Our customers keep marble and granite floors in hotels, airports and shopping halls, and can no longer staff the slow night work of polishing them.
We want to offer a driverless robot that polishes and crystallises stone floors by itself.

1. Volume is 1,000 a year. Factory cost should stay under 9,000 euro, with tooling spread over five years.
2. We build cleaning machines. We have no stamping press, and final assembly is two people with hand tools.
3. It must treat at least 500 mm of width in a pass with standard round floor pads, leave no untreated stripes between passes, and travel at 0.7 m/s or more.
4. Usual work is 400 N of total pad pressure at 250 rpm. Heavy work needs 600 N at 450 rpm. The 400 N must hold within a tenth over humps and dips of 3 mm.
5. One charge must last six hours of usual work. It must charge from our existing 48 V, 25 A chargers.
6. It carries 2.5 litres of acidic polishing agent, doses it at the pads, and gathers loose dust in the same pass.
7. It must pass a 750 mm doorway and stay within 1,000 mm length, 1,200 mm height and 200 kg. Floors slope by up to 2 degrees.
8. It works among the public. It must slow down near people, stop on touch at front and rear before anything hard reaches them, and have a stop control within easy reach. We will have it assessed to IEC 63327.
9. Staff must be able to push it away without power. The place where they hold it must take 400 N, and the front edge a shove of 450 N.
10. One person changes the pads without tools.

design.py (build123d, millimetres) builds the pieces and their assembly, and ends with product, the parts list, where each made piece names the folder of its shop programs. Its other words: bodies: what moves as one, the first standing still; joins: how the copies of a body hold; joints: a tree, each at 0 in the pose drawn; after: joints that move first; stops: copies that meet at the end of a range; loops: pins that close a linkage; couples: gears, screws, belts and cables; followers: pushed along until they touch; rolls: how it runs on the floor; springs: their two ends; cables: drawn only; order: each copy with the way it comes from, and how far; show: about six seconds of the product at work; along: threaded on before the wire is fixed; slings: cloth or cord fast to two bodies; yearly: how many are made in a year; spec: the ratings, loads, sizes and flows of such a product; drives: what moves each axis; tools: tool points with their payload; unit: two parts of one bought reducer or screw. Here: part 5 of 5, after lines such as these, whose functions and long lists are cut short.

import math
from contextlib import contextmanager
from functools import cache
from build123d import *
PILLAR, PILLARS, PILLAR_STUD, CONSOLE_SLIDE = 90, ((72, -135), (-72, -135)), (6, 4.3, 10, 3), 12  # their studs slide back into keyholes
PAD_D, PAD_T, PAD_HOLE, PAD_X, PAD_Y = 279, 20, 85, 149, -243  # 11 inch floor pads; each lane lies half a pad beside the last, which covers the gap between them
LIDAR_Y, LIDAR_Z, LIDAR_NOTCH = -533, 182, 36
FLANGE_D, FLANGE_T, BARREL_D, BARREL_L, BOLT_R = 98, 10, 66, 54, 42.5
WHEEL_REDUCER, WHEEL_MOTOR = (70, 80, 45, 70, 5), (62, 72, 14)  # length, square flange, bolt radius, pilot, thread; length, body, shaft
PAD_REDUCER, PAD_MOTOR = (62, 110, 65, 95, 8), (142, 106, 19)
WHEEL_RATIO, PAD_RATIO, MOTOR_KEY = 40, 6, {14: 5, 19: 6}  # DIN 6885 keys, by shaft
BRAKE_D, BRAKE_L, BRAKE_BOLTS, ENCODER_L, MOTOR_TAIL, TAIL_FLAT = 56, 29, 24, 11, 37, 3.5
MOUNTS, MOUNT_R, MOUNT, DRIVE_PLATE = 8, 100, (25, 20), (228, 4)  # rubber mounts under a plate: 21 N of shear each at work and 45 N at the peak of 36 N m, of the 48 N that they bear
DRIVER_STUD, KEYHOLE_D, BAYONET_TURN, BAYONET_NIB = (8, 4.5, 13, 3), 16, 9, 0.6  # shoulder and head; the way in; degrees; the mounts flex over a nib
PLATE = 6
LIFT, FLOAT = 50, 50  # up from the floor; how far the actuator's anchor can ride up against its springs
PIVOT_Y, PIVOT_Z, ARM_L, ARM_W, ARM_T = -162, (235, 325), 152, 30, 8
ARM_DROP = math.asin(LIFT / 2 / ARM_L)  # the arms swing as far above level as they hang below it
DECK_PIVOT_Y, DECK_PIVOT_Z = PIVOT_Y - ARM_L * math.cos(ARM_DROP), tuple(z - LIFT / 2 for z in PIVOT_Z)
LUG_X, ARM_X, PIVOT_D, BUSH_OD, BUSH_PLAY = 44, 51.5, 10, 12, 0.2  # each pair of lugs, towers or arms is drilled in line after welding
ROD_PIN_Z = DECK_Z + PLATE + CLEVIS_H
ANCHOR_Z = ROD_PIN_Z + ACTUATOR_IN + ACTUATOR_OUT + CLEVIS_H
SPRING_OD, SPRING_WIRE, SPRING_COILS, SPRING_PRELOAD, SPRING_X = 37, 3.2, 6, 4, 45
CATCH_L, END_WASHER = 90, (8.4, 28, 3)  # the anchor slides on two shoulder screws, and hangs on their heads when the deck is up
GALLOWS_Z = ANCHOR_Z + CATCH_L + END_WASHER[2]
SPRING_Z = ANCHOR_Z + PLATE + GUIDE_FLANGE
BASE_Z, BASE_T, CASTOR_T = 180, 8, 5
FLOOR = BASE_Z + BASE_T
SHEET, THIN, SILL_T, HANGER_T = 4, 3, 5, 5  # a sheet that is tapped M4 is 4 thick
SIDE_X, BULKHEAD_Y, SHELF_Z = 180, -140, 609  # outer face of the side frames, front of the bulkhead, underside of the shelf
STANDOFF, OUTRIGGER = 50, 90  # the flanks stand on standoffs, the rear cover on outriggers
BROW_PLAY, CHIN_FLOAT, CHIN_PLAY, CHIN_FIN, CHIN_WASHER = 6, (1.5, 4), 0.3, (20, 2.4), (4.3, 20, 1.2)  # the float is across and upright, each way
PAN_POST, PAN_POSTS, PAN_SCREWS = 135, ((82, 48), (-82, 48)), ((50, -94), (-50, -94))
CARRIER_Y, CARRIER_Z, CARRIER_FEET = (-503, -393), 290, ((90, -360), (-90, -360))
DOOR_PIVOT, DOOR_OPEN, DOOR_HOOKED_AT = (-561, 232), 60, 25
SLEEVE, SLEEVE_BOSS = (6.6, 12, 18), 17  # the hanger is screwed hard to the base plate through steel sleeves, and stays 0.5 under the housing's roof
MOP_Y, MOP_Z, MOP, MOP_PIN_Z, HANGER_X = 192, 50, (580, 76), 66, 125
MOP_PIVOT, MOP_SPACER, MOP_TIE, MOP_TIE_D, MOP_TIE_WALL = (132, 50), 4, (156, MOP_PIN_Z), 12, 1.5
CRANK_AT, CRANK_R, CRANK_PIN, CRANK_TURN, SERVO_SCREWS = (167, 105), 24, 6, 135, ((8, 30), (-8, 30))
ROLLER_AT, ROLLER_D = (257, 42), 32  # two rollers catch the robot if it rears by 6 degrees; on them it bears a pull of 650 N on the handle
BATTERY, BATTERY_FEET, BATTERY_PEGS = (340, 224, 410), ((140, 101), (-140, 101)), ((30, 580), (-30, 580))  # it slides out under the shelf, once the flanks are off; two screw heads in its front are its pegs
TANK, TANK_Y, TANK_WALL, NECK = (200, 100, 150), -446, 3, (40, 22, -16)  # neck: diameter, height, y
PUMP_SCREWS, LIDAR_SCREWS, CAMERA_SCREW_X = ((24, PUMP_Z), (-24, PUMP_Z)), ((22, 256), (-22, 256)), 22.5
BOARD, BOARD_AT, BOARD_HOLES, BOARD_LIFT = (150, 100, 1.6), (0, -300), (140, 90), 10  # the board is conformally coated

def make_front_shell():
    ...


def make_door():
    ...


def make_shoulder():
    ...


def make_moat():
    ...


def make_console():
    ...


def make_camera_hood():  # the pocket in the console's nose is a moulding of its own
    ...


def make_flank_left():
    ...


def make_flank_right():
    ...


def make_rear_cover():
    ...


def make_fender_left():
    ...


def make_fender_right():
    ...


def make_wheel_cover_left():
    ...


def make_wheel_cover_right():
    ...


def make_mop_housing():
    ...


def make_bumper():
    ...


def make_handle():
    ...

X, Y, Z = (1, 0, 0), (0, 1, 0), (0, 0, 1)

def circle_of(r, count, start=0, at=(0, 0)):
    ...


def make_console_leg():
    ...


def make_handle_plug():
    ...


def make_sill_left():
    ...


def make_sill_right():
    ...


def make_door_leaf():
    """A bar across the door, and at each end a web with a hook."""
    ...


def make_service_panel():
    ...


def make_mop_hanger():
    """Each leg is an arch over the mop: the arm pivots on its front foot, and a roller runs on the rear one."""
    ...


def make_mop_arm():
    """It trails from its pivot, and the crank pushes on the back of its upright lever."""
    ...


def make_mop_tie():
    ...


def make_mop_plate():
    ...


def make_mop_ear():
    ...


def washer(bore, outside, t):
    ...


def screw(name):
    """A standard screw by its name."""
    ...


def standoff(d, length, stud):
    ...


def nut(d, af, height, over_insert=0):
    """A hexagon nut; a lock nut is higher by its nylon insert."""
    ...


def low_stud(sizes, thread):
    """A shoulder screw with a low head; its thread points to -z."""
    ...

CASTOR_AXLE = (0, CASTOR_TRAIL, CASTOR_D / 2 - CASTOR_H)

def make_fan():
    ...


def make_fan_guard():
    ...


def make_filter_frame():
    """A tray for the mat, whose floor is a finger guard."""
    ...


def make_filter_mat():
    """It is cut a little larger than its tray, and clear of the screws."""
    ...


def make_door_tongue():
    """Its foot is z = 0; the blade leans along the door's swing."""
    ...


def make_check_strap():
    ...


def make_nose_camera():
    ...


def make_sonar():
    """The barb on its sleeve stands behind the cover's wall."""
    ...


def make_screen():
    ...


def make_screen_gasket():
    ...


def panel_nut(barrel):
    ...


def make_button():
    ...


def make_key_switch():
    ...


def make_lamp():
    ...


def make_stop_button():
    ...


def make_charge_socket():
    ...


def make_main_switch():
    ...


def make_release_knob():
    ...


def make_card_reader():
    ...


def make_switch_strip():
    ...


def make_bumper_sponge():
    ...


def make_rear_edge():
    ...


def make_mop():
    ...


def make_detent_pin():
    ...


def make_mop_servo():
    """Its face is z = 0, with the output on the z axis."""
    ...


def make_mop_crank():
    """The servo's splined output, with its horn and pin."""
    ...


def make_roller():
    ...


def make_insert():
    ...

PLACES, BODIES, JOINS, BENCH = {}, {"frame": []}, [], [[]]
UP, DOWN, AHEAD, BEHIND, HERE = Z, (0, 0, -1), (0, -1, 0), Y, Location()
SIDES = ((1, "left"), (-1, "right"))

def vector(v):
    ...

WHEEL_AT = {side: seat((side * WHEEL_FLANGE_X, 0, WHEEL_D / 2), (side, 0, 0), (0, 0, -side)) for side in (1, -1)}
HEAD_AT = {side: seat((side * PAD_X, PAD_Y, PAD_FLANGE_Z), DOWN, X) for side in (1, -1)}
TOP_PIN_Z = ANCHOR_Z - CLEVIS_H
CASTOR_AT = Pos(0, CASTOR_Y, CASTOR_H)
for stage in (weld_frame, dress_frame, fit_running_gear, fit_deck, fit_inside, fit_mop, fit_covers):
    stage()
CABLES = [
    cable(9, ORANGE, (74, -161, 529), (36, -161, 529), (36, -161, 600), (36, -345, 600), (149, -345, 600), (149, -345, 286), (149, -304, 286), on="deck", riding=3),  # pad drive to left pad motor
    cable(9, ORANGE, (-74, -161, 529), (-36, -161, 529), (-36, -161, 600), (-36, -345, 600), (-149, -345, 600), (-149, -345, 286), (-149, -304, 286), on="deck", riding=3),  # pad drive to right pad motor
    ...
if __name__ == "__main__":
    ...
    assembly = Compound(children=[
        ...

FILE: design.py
        *[place * screw("ISO4762 M6x16") for place in PLACES["ISO4762 M6x16"]],  # ISO4762 M6x16
        *[place * make_service_panel() for place in PLACES["Service panel"]],  # Service panel
        *[place * make_charge_socket() for place in PLACES["Charge socket"]],  # Charge socket
        *[place * panel_nut(30) for place in PLACES["Panel nut M30"]],  # Panel nut M30
        *[place * make_main_switch() for place in PLACES["Main switch"]],  # Main switch
        *[place * make_release_knob() for place in PLACES["Release knob"]],  # Release knob
        *[place * make_mop_housing() for place in PLACES["Mop housing"]],  # Mop housing
        *[place * washer(*SLEEVE) for place in PLACES["Sleeve"]],  # Sleeve
        *[place * make_rear_edge() for place in PLACES["Rear edge"]],  # Rear edge
        *[place * make_mop_hanger() for place in PLACES["Mop hanger"]],  # Mop hanger
        *[place * make_mop_servo() for place in PLACES["Mop servo"]],  # Mop servo
        *[place * make_mop_crank() for place in PLACES["Mop crank"]],  # Mop crank
        *[place * make_mop_tie() for place in PLACES["Mop tie"]],  # Mop tie
        *[place * make_mop_arm() for place in PLACES["Mop arm"]],  # Mop arm
        *[place * washer(PIVOT_D + 0.2, 18, MOP_SPACER) for place in PLACES["Mop spacer"]],  # Mop spacer
        *[place * make_roller() for place in PLACES["Roller"]],  # Roller
        *[place * screw("ISO4762 M6x30") for place in PLACES["ISO4762 M6x30"]],  # ISO4762 M6x30
        *[place * make_mop_plate() for place in PLACES["Mop plate"]],  # Mop plate
        *[place * make_mop_ear() for place in PLACES["Mop ear"]],  # Mop ear
        *[place * make_mop() for place in PLACES["Mop"]],  # Mop
        *[place * make_detent_pin() for place in PLACES["Detent pin"]],  # Detent pin
        *[place * make_front_shell() for place in PLACES["Front shell"]],  # Front shell
        *[place * washer(*CHIN_WASHER) for place in PLACES["Chin washer"]],  # Chin washer
        *[place * screw("TAPPING 4.2x16") for place in PLACES["TAPPING 4.2x16"]],  # TAPPING 4.2x16
        *[place * make_shoulder() for place in PLACES["Shoulder"]],  # Shoulder
        *[place * screw("ISO7380 M4x8") for place in PLACES["ISO7380 M4x8"]],  # ISO7380 M4x8
        *[place * make_handle() for place in PLACES["Handle"]],  # Handle
        *[place * make_handle_plug() for place in PLACES["Handle plug"]],  # Handle plug
        *[place * make_moat() for place in PLACES["Moat"]],  # Moat
        *[place * make_console() for place in PLACES["Console"]],  # Console
        *[place * make_insert() for place in PLACES["Insert"]],  # Insert
        *[place * make_screen_gasket() for place in PLACES["Screen gasket"]],  # Screen gasket
        *[place * make_screen() for place in PLACES["Screen"]],  # Screen
        *[place * screw("TAPPING 4.2x13") for place in PLACES["TAPPING 4.2x13"]],  # TAPPING 4.2x13
        *[place * make_button() for place in PLACES["Button"]],  # Button
        *[place * panel_nut(16) for place in PLACES["Panel nut M16"]],  # Panel nut M16
        *[place * make_key_switch() for place in PLACES["Key switch"]],  # Key switch
        *[place * panel_nut(19) for place in PLACES["Panel nut M19"]],  # Panel nut M19
        *[place * make_lamp() for place in PLACES["Lamp"]],  # Lamp
        *[place * panel_nut(10) for place in PLACES["Panel nut M10"]],  # Panel nut M10
        *[place * make_stop_button() for place in PLACES["Stop button"]],  # Stop button
        *[place * panel_nut(22) for place in PLACES["Panel nut M22"]],  # Panel nut M22
        *[place * make_card_reader() for place in PLACES["Card reader"]],  # Card reader
        *[place * make_camera_hood() for place in PLACES["Camera hood"]],  # Camera hood
        *[place * make_nose_camera() for place in PLACES["Nose camera"]],  # Nose camera
        *[place * standoff(5, PILLAR, 8) for place in PLACES["Pillar"]],  # Pillar
        *[place * low_stud(PILLAR_STUD, 5) for place in PLACES["Pillar stud"]],  # Pillar stud
        *[place * make_console_leg() for place in PLACES["Console leg"]],  # Console leg
        *[place * screw("ISO7380 M4x12") for place in PLACES["ISO7380 M4x12"]],  # ISO7380 M4x12
        *[place * screw("ISO4762 M5x10") for place in PLACES["ISO4762 M5x10"]],  # ISO4762 M5x10
        *[place * standoff(4, STANDOFF, 8) for place in PLACES["Flank standoff"]],  # Flank standoff
        *[place * make_flank_left() for place in PLACES["Flank left"]],  # Flank left
        *[place * make_sonar() for place in PLACES["Side sonar"]],  # Side sonar
        *[place * make_flank_right() for place in PLACES["Flank right"]],  # Flank right
        *[place * make_rear_cover() for place in PLACES["Rear cover"]],  # Rear cover
        *[place * make_sonar() for place in PLACES["Rear sonar"]],  # Rear sonar
        *[place * make_filter_frame() for place in PLACES["Filter frame"]],  # Filter frame
        *[place * screw("ISO7380 M4x40") for place in PLACES["ISO7380 M4x40"]],  # ISO7380 M4x40
        *[place * make_fan() for place in PLACES["Fan"]],  # Fan
        *[place * make_fan_guard() for place in PLACES["Fan guard"]],  # Fan guard
        *[place * nut(4, 7, 3.2, 5) for place in PLACES["Lock nut M4"]],  # Lock nut M4
        *[place * make_filter_mat() for place in PLACES["Filter mat"]],  # Filter mat
        *[place * make_sill_left() for place in PLACES["Sill left"]],  # Sill left
        *[place * make_fender_left() for place in PLACES["Fender left"]],  # Fender left
        *[place * make_wheel_cover_left() for place in PLACES["Wheel cover left"]],  # Wheel cover left
        *[place * make_sill_right() for place in PLACES["Sill right"]],  # Sill right
        *[place * make_fender_right() for place in PLACES["Fender right"]],  # Fender right
        *[place * make_wheel_cover_right() for place in PLACES["Wheel cover right"]],  # Wheel cover right
        *[place * make_bumper_sponge() for place in PLACES["Bumper sponge"]],  # Bumper sponge
        *[place * make_switch_strip() for place in PLACES["Switch strip"]],  # Switch strip
        *[place * make_bumper() for place in PLACES["Bumper"]],  # Bumper
        *[place * make_door() for place in PLACES["Door"]],  # Door
        *[place * make_sonar() for place in PLACES["Sonar"]],  # Sonar
        *[place * make_door_leaf() for place in PLACES["Door leaf"]],  # Door leaf
        *[place * make_door_tongue() for place in PLACES["Door tongue"]],  # Door tongue
        *[place * low_stud(PILLAR_STUD, 5) for place in PLACES["Strap stud"]],  # Strap stud
        *[place * make_check_strap() for place in PLACES["Check strap"]],  # Check strap
    ])


# ================================================================ product
def made(material, finish, *names, **more):
    return {name: {"folder": name.lower().replace(" ", "_"), "material": material, "finish": finish, **more} for name in names}


def bought(what, material, finish, grams, **more):
    return {"bought": what, "material": material, "finish": finish, "grams": grams, **more}


def thread(d, start, way, length, male=False, pitch=None):
    return {"male": male, "d": d, "pitch": pitch or {3: 0.5, 4: 0.7, 5: 0.8, 6: 1, 8: 1.25}[d], "from": vector(start), "to": vector(Vector(*start) + Vector(*way) * length)}

def reducer(kind, what, sizes, grams):
    holes_in = [thread(6, (*p, 0), DOWN, 12) for p in circle_of(BOLT_R, 4, 45)] + [thread(sizes[4], (*p, -sizes[0]), UP, sizes[4] + 6) for p in circle_of(sizes[2], 4, 45)]
    return {kind + " reducer": bought(what, "steel", "zinc steel", grams[0], threads=holes_in), kind + " reducer output": bought(what, "steel", "steel", grams[1]), kind + " reducer input": bought(what, "steel", "steel", grams[2])}


def spacer(d, length, stud, grams):
    return bought(f"male-female hexagon standoff M{d} x {length} + {stud}", "brass", "nickel", grams, threads=[thread(d, (0, 0, 0), DOWN, stud, True), thread(d, (0, 0, length), DOWN, min(length - 2, 3 * d))])


PANEL_PITCH = {10: 0.75, 16: 1, 19: 1, 22: 1.5, 30: 1.5}


def panel(what, finish, grams, barrel):
    return bought(what, "PA6", finish, grams, threads=[thread(barrel, (0, 0, 0), DOWN, 14, True, PANEL_PITCH[barrel])])


def stud(sizes, d, grams):
    return bought(f"low-head shoulder screw {sizes[0]} x {sizes[1]}, M{d}, head {sizes[2]}, A2, with locking patch", "stainless steel 304", "stainless steel", grams, threads=[thread(d, (0, 0, 0), DOWN, 5, True)])


def shoulder(length, grams):
    return bought(f"shoulder screw {PIVOT_D} x {length}, M8, ISO 7379, 12.9", "steel", "blackened steel", grams, threads=[thread(8, (0, 0, 0), DOWN, 13, True)])


WHITE, BLACK, FRAME_PAINT, STEEL = "white plastic", "#323234 plastic", "#2a2a2c paint", "mild steel S235"
WHEEL_SERVO, PAD_SERVO = "brushless servo motor 48 V 200 W 3000 rpm 0.64 N m with Hall sensors", "brushless motor 48 V 1000 W 3000 rpm 3.2 N m with Hall sensors and thermistor"
CASTOR, ACTUATOR = "heavy-duty swivel castor 75 x 38 polyurethane on ball bearings, 100 high, plate 100 x 85, 200 kg", "electric linear actuator 24 V, 1500 N, 6 mm/s, stroke 100, self-locking, with potentiometer and limit switches"
BRAKE = "spring-applied brake 1 N m, 24 V 9 W, 56 x 29, D-bore 8, with hand release lever, tapped for an encoder"
MOP_SERVO, DOOR_LOCK = "sealed servo 24 V, 2.5 N m, 180 degrees, with horn and crank pin", "solenoid door lock switch 24 V, locked without power, 2 NC, with ejector and tongue"
PIECES = {
    **made("PP", WHITE, "Front shell"),
    **made("ABS", WHITE, "Door", "Shoulder", "Moat"),
    **made("PC-ABS", BLACK, "Console", "Camera hood"),
    **made("ABS", BLACK, "Flank left", "Flank right", "Rear cover", "Fender left", "Fender right", "Wheel cover left", "Wheel cover right", "Mop housing"),
    **made("rubber EPDM", "#2c2c2e rubber", "Bumper"),
    **made("PP", "#a4a4a6 plastic", "Guard"),
    **made("PP-GF30", "black plastic", "Pad driver"),
    **made("HDPE", "#e8e6dc plastic", "Tank"),
    **made("TPU", "#262628 rubber", "Tread"),
    **made("aluminium A380", "aluminium", "Wheel centre"),
    **made("aluminium 6061-T6", "aluminium", "Bearing housing", "Hub"),
    **made("aluminium 5052-H32", "aluminium", "Mop plate", "Mop ear"),
    **made("acetal (POM)", "black plastic", "Spring guide"),
    **made("spring steel", "zinc steel", "Deck spring"),
    **made("stainless steel 304", "stainless steel", "Shaft", "Drive plate", "Tank strap"),
    **made(STEEL, FRAME_PAINT, "Base plate", "Rail", "Cross tube", "Castor bracket", "Apron", "Bumper carrier", "Bulkhead", "Lift lug", "Gallows", "Shelf", "Side frame", "Outrigger", "Seam stay", "Top plate", "Handle lug",
           "Wheel bracket", "Arm", "Arm tie", "Deck plate", "Tower", "Clevis ear", "Anchor", "Carrier", "Mast", "Eye bracket", "Service panel", "Mop hanger", "Sill left", "Sill right", "Handle", "Handle plug",
           "Console leg", "Door ear", "Door leaf", "Mop arm", "Mop tie", "Belly pan"),
    **made("FR4", "green plastic", "Control board"),
    **{name: {"bought": name} for name in PLACES if name.startswith(("ISO", "TAPPING"))},
    "Lock nut M4": {"bought": "ISO10511 M4"},
    "Lock nut M6": {"bought": "ISO7040 M6"},
    "Lock nut M8": {"bought": "ISO7040 M8"},
    "Jam nut": {"bought": "ISO4032 M8"},
    "Thin nut": {"bought": "ISO4035 M8"},
    "End screw": bought("button head screw ISO 7380 M8 x 16, A2, with locking patch", "stainless steel 304", "stainless steel", 9, threads=[thread(8, (0, 0, 0), DOWN, 16, True)]),
    "Hub screw": bought("socket cap screw ISO 4762 M5 x 25, A2, with locking patch", "stainless steel 304", "stainless steel", 5, threads=[thread(5, (0, 0, 0), DOWN, 25, True)]),
    "Mount screw": bought("countersunk screw ISO 10642 M6 x 12, A2, with locking patch", "stainless steel 304", "stainless steel", 4, threads=[thread(6, (0, 0, -3.7), DOWN, 8.3, True)]),
    "Bearing inner ring": {"bought": "BEARING 6205"},
    "Bearing outer ring": {"bought": "BEARING 6205"},
    "E-clip": {"bought": "DIN6799 5"},
    "Insert": {"bought": "INSERT M5x10"},
    "Stop pad": {"bought": "FOOT 20x4"},
    "Circlip": bought("bore circlip DIN 472 52 x 2", "spring steel", "blackened steel", 8, flexible=True),
    "Shaft seal": bought("rotary shaft seal 25 x 40 x 7, type A, FKM", "rubber FKM", "#5a3a2a rubber", 9),
    "Key": bought("parallel key DIN 6885 A 6 x 6 x 22", "steel C45", "steel", 5),
    "End washer": bought("shaft end washer 8.4 x 28 x 3, A2", "stainless steel 304", "stainless steel", 13),
    "Chin washer": bought("penny washer 4.3 x 20 x 1.2, A2", "stainless steel 304", "stainless steel", 3),
    **reducer("Wheel", "planetary reducer 40:1, size 90, 60 N m, keyed hollow output 20", WHEEL_REDUCER, (1750, 750, 150)),
    **reducer("Pad", "planetary reducer 6:1, size 90, 50 N m, keyed hollow output 20", PAD_REDUCER, (2100, 620, 130)),
    "Wheel stator": bought(WHEEL_SERVO, "aluminium", "black paint", 950, threads=[thread(3, (*p, -WHEEL_MOTOR[0]), UP, 7) for p in circle_of(BRAKE_BOLTS, 3, 90)]),
    "Wheel rotor": bought(WHEEL_SERVO, "steel", "steel", 350),
    "Pad stator": bought(PAD_SERVO, "aluminium", "black paint", 4200),
    "Pad rotor": bought(PAD_SERVO, "steel", "steel", 1900),
    "Brake": bought(BRAKE, "steel", "zinc steel", 370, threads=[thread(3, (x, 0, BRAKE_L), DOWN, 6) for x in (19, -19)]),
    "Brake disc": bought(BRAKE, "steel", "steel", 40),
    "Encoder": bought("incremental encoder module 5 V, 1000 lines, bore 8, in a closed case", "PBT-GF30", "black plastic", 15),
    "Castor plate": bought(CASTOR, "steel", "zinc steel", 380),
    "Castor fork": bought(CASTOR, "steel", "zinc steel", 400),
    "Castor wheel": bought(CASTOR, "polyurethane", "#262628 plastic", 320),
    "Bush": bought("flanged nylon bush 10.2 x 12 x 7, flange 18", "PA6", "dark grey plastic", 1),
    "Shoulder screw": shoulder(10, 20),
    "Catch screw": shoulder(CATCH_L, 68),
    "Clevis pin": bought("grooved clevis pin 6 x 38", "steel", "zinc steel", 9),
    "Actuator": bought(ACTUATOR, "aluminium", "aluminium", 850),
    "Actuator rod": bought(ACTUATOR, "aluminium", "aluminium", 130),
    "Pad mount": bought(f"rubber-metal mount {MOUNT[0]} x {MOUNT[1]}, 55 Shore A, M6, two tapped holes", "rubber NR", "black rubber", 24, threads=[thread(6, (0, 0, 0), UP, 6), thread(6, (0, 0, MOUNT[1]), DOWN, 6)]),
    "Driver stud": stud(DRIVER_STUD, 6, 6),
    "Pillar stud": stud(PILLAR_STUD, 5, 3),
    "Strap stud": stud(PILLAR_STUD, 5, 3),
    "Check strap": bought("check strap of polyester webbing 15 x 1.5, with two keyhole eyelets 404 apart", "fabric", "black fabric", 14),
    "Pad lock": bought("snap-in centre lock for floor pads, for an 80 bore", "PP", "red plastic", 10),
    "Pad": bought("11 inch floor pad 279 x 20, steel wool on non-woven", "felt", "#9c9c9e felt", 140),
    "Nozzle": bought("flat-fan spray nozzle with anti-drip valve, M12 x 1, barb for 4 x 6 tube, PVDF", "PVDF", "white plastic", 8, threads=[thread(12, (0, 0, 0), DOWN, 10, True, 1)]),
    "Nozzle nut": bought("thin nut M12 x 1, A4", "stainless steel 316", "stainless steel", 3, threads=[thread(12, (0, 0, 0), DOWN, 3, pitch=1)]),
    "Pump": bought("twin-channel peristaltic dosing pump 24 V 6 W", "PP", "black plastic", 240, threads=[thread(4, (x, 0, 0), UP, 8) for x, _ in PUMP_SCREWS]),
    "Tank cap": bought("vented push-on cap 40 with flexible suction tube and strainer", "rubber EPDM", "blue rubber", 22),
    "Grommet": bought("cable grommet for a 20 hole in 3 sheet, bore 15", "rubber CR", "black rubber", 2),
    **{name: bought(f"edge trim for {t} mm sheet, cut to length", "rubber EPDM", "black rubber", grams) for name, t, grams in (("Hole trim", SHEET, 3), ("Window trim", SHEET, 7), ("Slot trim", BASE_T, 4), ("Lug trim", PLATE, 1))},
    "Cable clip": bought("self-adhesive cable clip 19 x 19, for cables to 13", "PA6", "black plastic", 1.5),
    "Battery": bought("LiFePO4 battery 51.2 V 120 Ah in a steel case with skids and grips, with BMS, protection, thermistor and CAN", "steel", "black paint", 52000, threads=[thread(6, (x, BULKHEAD_Y + SHEET, z - FLOOR), Y, 14) for x, z in BATTERY_PEGS]),
    "Computer": bought("fanless navigation computer 24 V 45 W", "aluminium", "black paint", 1700),
    "Converter": bought("DC-DC converter 48 V to 24 V 10 A", "aluminium", "aluminium", 380),
    "Safety relay": bought("configurable safety relay 24 V, with two-channel inputs, two 8.2 kilohm edge inputs, reset and feedback inputs, and four safe outputs of 4 A", "PA6", "yellow plastic", 320),
    "Router": bought("wireless router 24 V 5 W", "aluminium", "black paint", 160),
    "Pad drive": bought("brushless motor drive 48 V 30 A, 60 A peak, CAN, safe torque off", "aluminium", "black paint", 720),
    "Wheel drive": bought("dual servo drive 48 V 2 x 10 A, 20 A peak, CAN, with brake outputs, safe torque off and safely limited speed, torque and direction", "aluminium", "black paint", 680),
    "Contactor": bought("DC contactor 100 A with precharge and mirror contact, coil 24 V", "PA6-GF30", "black plastic", 380),
    "Fuse": bought("covered fuse holder with 100 A 58 V fuse", "PA6-GF30", "black plastic", 120),
    "Branch fuse": bought("covered fuse holder with 10 A 58 V fuse", "PA6-GF30", "black plastic", 25),
    "Bus block": bought("covered two-pole distribution block 125 A, with fuses of 40, 40 and 20 A", "PA6-GF30", "black plastic", 190),
    "Speaker": bought("boxed speaker 8 ohm 5 W", "ABS", "black plastic", 170),
    "Fan": bought("axial fan 80 x 80 x 25 with closed corners, 24 V 2 W", "PBT-GF30", "black plastic", 80),
    "Fan guard": bought("finger guard 80, stamped steel", "steel", "zinc steel", 13),
    "Filter frame": bought("filter tray with finger guard for an 80 fan", "PA6", "black plastic", 16),
    "Filter mat": bought("washable filter mat G3, 82 x 82 x 8", "felt", "#2c2c2e felt", 2),
    "Door switch": bought(DOOR_LOCK, "PA6-GF30", "red plastic", 130),
    "Door tongue": bought(DOOR_LOCK, "stainless steel 304", "stainless steel", 18),
    "Lidar": bought("2D safety lidar 270 degrees, 24 V 4 W, Ethernet, with two protective fields on two safe outputs each", "PC", "#18181a plastic", 250, threads=[thread(4, (x, CARRIER_Y[0] - LIDAR_Y, z - LIDAR_Z), AHEAD, 8) for x, z in LIDAR_SCREWS]),
    "Depth camera": bought("stereo depth camera 90 x 25 x 25, USB 5 V", "aluminium", "#141416 plastic", 72, threads=[thread(3, (x, 0, 0), UP, 5) for x in (CAMERA_SCREW_X, -CAMERA_SCREW_X)]),
    "Nose camera": bought("wide-angle camera module, USB 5 V", "ABS", "#141416 plastic", 14),
    "Sonar": bought("ultrasonic sensor 5 V 40 kHz in a rubber sleeve, for a 21 hole", "rubber", "#d8d8da plastic", 12),
    **dict.fromkeys(("Side sonar", "Rear sonar"), bought("ultrasonic sensor 5 V 40 kHz in a black rubber sleeve, for a 21 hole", "rubber", "#4a4a4c plastic", 12)),
    "Screen": bought("10.4 inch open-frame touch screen 24 V 8 W", "glass", "#101012 plastic", 900),
    "Screen gasket": bought("closed-cell foam tape 6 x 2.4, self-adhesive, laid as a frame", "foam", "black foam", 2),
    "Button": panel("push button 16 mm, 1 NO, IP65", "chrome", 14, 16),
    "Key switch": panel("key switch 19 mm, 1 NO, IP65, with locating key", "chrome", 35, 19),
    "Lamp": panel("LED pilot lamp 10 mm 24 V, IP65", "#d0505a plastic", 5, 10),
    "Stop button": panel("low red mushroom emergency stop switch, 40 head for a 22 hole, twist release, 2 NC, IP65, with locating key", "#d83440 plastic", 55, 22),
    "Charge socket": panel("panel charge socket 48 V 25 A", "black plastic", 70, 30),
    "Main switch": panel("battery isolator switch 48 V 150 A, with locating key", "black plastic", 160, 30),
    "Release knob": panel("twist-lock pull knob for a Bowden cable, for a 22 hole, with 1 NC", "yellow plastic", 60, 22),
    **{f"Panel nut M{d}": bought(f"panel nut M{d} x {pitch}", "brass", "nickel", round(d / 5), threads=[thread(d, (0, 0, 0), DOWN, 3, pitch=pitch)]) for d, pitch in PANEL_PITCH.items()},
    "Card reader": bought("RFID card reader module 5 V", "ABS", "black plastic", 10),
    "Switch strip": bought("safety edge ribbon switch 6 x 3, 25 N over 80 mm, with 8.2 kilohm end resistor", "rubber", "yellow rubber", 15),
    "Bumper sponge": bought("firm closed-cell EPDM sponge strip 22 x 8, ASTM D1056 2A3, cut to length", "foam", "dark grey foam", 20),
    "Rear edge": bought("self-adhesive safety edge 20 x 30, 500 long, 15 mm overtravel, with 8.2 kilohm end resistor, IP65", "rubber EPDM", "#2c2c2e rubber", 160),
    "Board standoff": spacer(3, BOARD_LIFT, 6, 2),
    "Flank standoff": spacer(4, STANDOFF, 8, 17),
    "Pillar": spacer(5, PILLAR, 8, 41),
    "Pan post": spacer(5, PAN_POST, 8, 62),
    "Mop": bought("pocket dust mop 600 x 85, microfibre", "fabric", "#55585e fabric", 130),
    "Mop servo": bought(MOP_SERVO, "aluminium", "black paint", 130, threads=[thread(4, (*p, 0), DOWN, 7) for p in SERVO_SCREWS]),
    "Mop crank": bought(MOP_SERVO, "steel", "steel", 15),
    "Mop spacer": bought("nylon spacer 10.2 x 18 x 4", "PA6", "white plastic", 1),
    "Sleeve": bought("knurled compression limiter 6.6 x 12 x 18", "steel", "zinc steel", 11),
    "Roller": bought("anti-tip roller 32 x 9.5, nylon, bore 10.2", "PA6", "black plastic", 7),
    "Detent pin": bought("detent pin 8 with knob and sprung ball, grip 8.5", "stainless steel 304", "stainless steel", 14),
}


def hinge(name, on, moves, at, axis, **more):
    return {"name": name, "type": "hinge", "on": on, "moves": moves, "at": vector(at), "axis": list(axis), **more}


SPINDLES = [(kind, k + 1, f"{name} {kind.lower()}", on, places[side].position, axis, ratio) for kind, on, places, axis, ratio in (("Wheel", "frame", WHEEL_AT, X, WHEEL_RATIO), ("Pad", "deck", HEAD_AT, Z, PAD_RATIO))
            for k, (side, name) in enumerate(SIDES)]
ARM_RANGE = [round(math.degrees(math.asin((LIFT / 2 - lift) / ARM_L) - ARM_DROP), 2) for lift in (LIFT, -FLOAT)]
MOP_DROP, MOP_DOWN, MOP_LEVEL = 44, 91, 35  # degrees: the arms at their lowest; the crank and the arms as the mop meets the floor
# A wheel: 0.64 N m x 40 x 0.9, twice that for seconds; 0.79 m/s. A pad: 3.2 N m x 6 x 0.95, up to 500 rpm; it asks 10 N m when both press with 400 N, and 17 with 670 N.
RATINGS = {"Wheel": {"rated": 23, "peak": 46, "speed": 450, "brake": True}, "Pad": {"rated": 18, "peak": 36, "speed": 3000}}

product = {
    "name": "Stone floor care robot",
    "yearly": 1000,
    "pieces": PIECES,
    "bodies": BODIES,
    "joins": JOINS,  # the screws of the drives and the deck go in with thread locker
    "joints": [
        {"name": "deck float", "type": "slide", "on": "frame", "moves": "anchor", "at": [0, PAD_Y, ANCHOR_Z], "axis": [0, 0, 1], "range": [0, FLOAT]},
        hinge("actuator swing", "anchor", "actuator", (0, PAD_Y, TOP_PIN_Z), X),
        {"name": "lift", "type": "slide", "on": "actuator", "moves": "actuator rod", "at": [0, PAD_Y, ROD_PIN_Z], "axis": [0, 0, 1], "range": [-FLOAT, LIFT],
         "after": {"deck float": 0}},  # it lifts with the anchor down on its screws; below 0 it loads the springs
        hinge("lower arms", "frame", "lower arms", (0, PIVOT_Y, PIVOT_Z[0]), X, range=ARM_RANGE),
        hinge("upper arms", "frame", "upper arms", (0, PIVOT_Y, PIVOT_Z[1]), X, range=ARM_RANGE),
        hinge("deck", "lower arms", "deck", (0, DECK_PIVOT_Y, DECK_PIVOT_Z[0]), X, range=[-a for a in ARM_RANGE[::-1]]),
        *[hinge(body + part, on, body + part, at, axis) for _, _, body, on, at, axis, _ in SPINDLES for part in ("", " rotor")],
        hinge("castor swivel", "frame", "castor fork", CASTOR_AT.position, Z),
        hinge("castor wheel", "castor fork", "castor wheel", CASTOR_AT.position + Vector(CASTOR_AXLE), X),
        hinge("mop crank", "frame", "mop crank", (HANGER_X, *CRANK_AT), X, range=[0, CRANK_TURN]),
        hinge("mop arms", "frame", "mop arms", (0, *MOP_PIVOT), X, range=[-MOP_DROP, 0]),
        hinge("mop tilt", "mop arms", "mop", (0, MOP_Y, MOP_PIN_Z), X, slack=True),
        *[hinge(name + " roller", "frame", name + " roller", (side * HANGER_X, *ROLLER_AT), X) for side, name in SIDES],
        hinge("door", "frame", "door", (0, *DOOR_PIVOT), X, range=[0, DOOR_OPEN], holds_by="hand"),
    ],
    "loops": [{"between": ["upper arms", "deck"], "at": [0, DECK_PIVOT_Y, DECK_PIVOT_Z[1]], "axis": [1, 0, 0]}, {"between": ["actuator rod", "deck"], "at": [0, PAD_Y, ROD_PIN_Z], "axis": [1, 0, 0]}],
    "stops": [{"joint": "lift", "at": LIFT, "between": ["Stop pad-1", "Cross tube-1"]},
              {"joint": "deck float", "at": 0, "between": ["Anchor-1", "Catch screw-1"]}, {"joint": "deck float", "at": FLOAT, "between": ["Spring guide-1", "End washer-3"]},
              {"joint": "door", "at": 0, "between": ["Door-1", "Stop pad-3"]}],
    "slings": [[f"Check strap-{k}", "frame", "door"] for k in (1, 2)],
    "springs": [{"copy": f"Deck spring-{k}", "from": ["anchor", [x, PAD_Y, SPRING_Z]], "to": ["frame", [x, PAD_Y, GALLOWS_Z]]} for k, x in ((1, SPRING_X), (2, -SPRING_X))],
    "followers": [{"joint": "mop arms", "between": ["Mop arm-1", "Mop crank-1"], "toward": -1}],
    "couples": [{"follows": body + " rotor", "drive": body, "ratio": ratio, "between": [f"{kind} reducer input-{k}", f"{kind} reducer output-{k}"], "unit": True} for kind, k, body, _, _, _, ratio in SPINDLES],
    "drives": [{"joint": "lift", "by": ["Actuator-1", "Actuator rod-1"], "rated": 1500, "peak": 1500, "speed": 6, "brake": True},
               {"joint": "mop crank", "by": ["Mop servo-1", "Mop crank-1"], "rated": 2.5, "peak": 5, "speed": 180},
               *[{"joint": body, "by": [f"{kind} stator-{k}", f"{kind} rotor-{k}"], **RATINGS[kind]} for kind, k, body, *_ in SPINDLES]],
    "tools": [{"on": "Tank-1", "at": [0, TANK_Y, CARRIER_Z + TANK[2] / 2], "payload_kg": 2.7}],
    "rolls": {"along": [0, -1, 0], "wheels": [["left wheel", "Tread-1"], ["right wheel", "Tread-2"], ["castor wheel", "Castor wheel-1"]]},
    "cables": CABLES,
    "order": BENCH[0],
    "show": [{"move": {"lift": LIFT, "deck float": 0}, "seconds": 1}, {"move": {"roll": 400}, "seconds": 1.5}, {"move": {"lift": 0, "deck float": 0, "mop crank": MOP_DOWN, "mop tilt": MOP_LEVEL}, "seconds": 1},
             {"move": {"lift": -30, "deck float": 30}, "seconds": 0.5},
             {"move": {"roll": 800, "left pad": 1800, "right pad": -1800}, "seconds": 3, "steady": True}],
    # Six hours take 78% of the battery's 6144 Wh. The hardest work, 670 N at 500 rpm, takes 2300 W and empties it in 2.7 hours.
    "spec": {"grams": 184000, "size": [660, 890, 1050], "volts": 48, "watts": 800, "run_hours": 6,
             "loads": [{"on": "Handle-1", "newtons": 400, "way": [0, -1, 0]}, {"on": "Bumper-1", "newtons": 450, "way": [0, 1, 0]},
                       *[{"joint": body, "newton_metres": RATINGS[kind]["peak"]} for kind, _, body, *_ in SPINDLES]]},
}
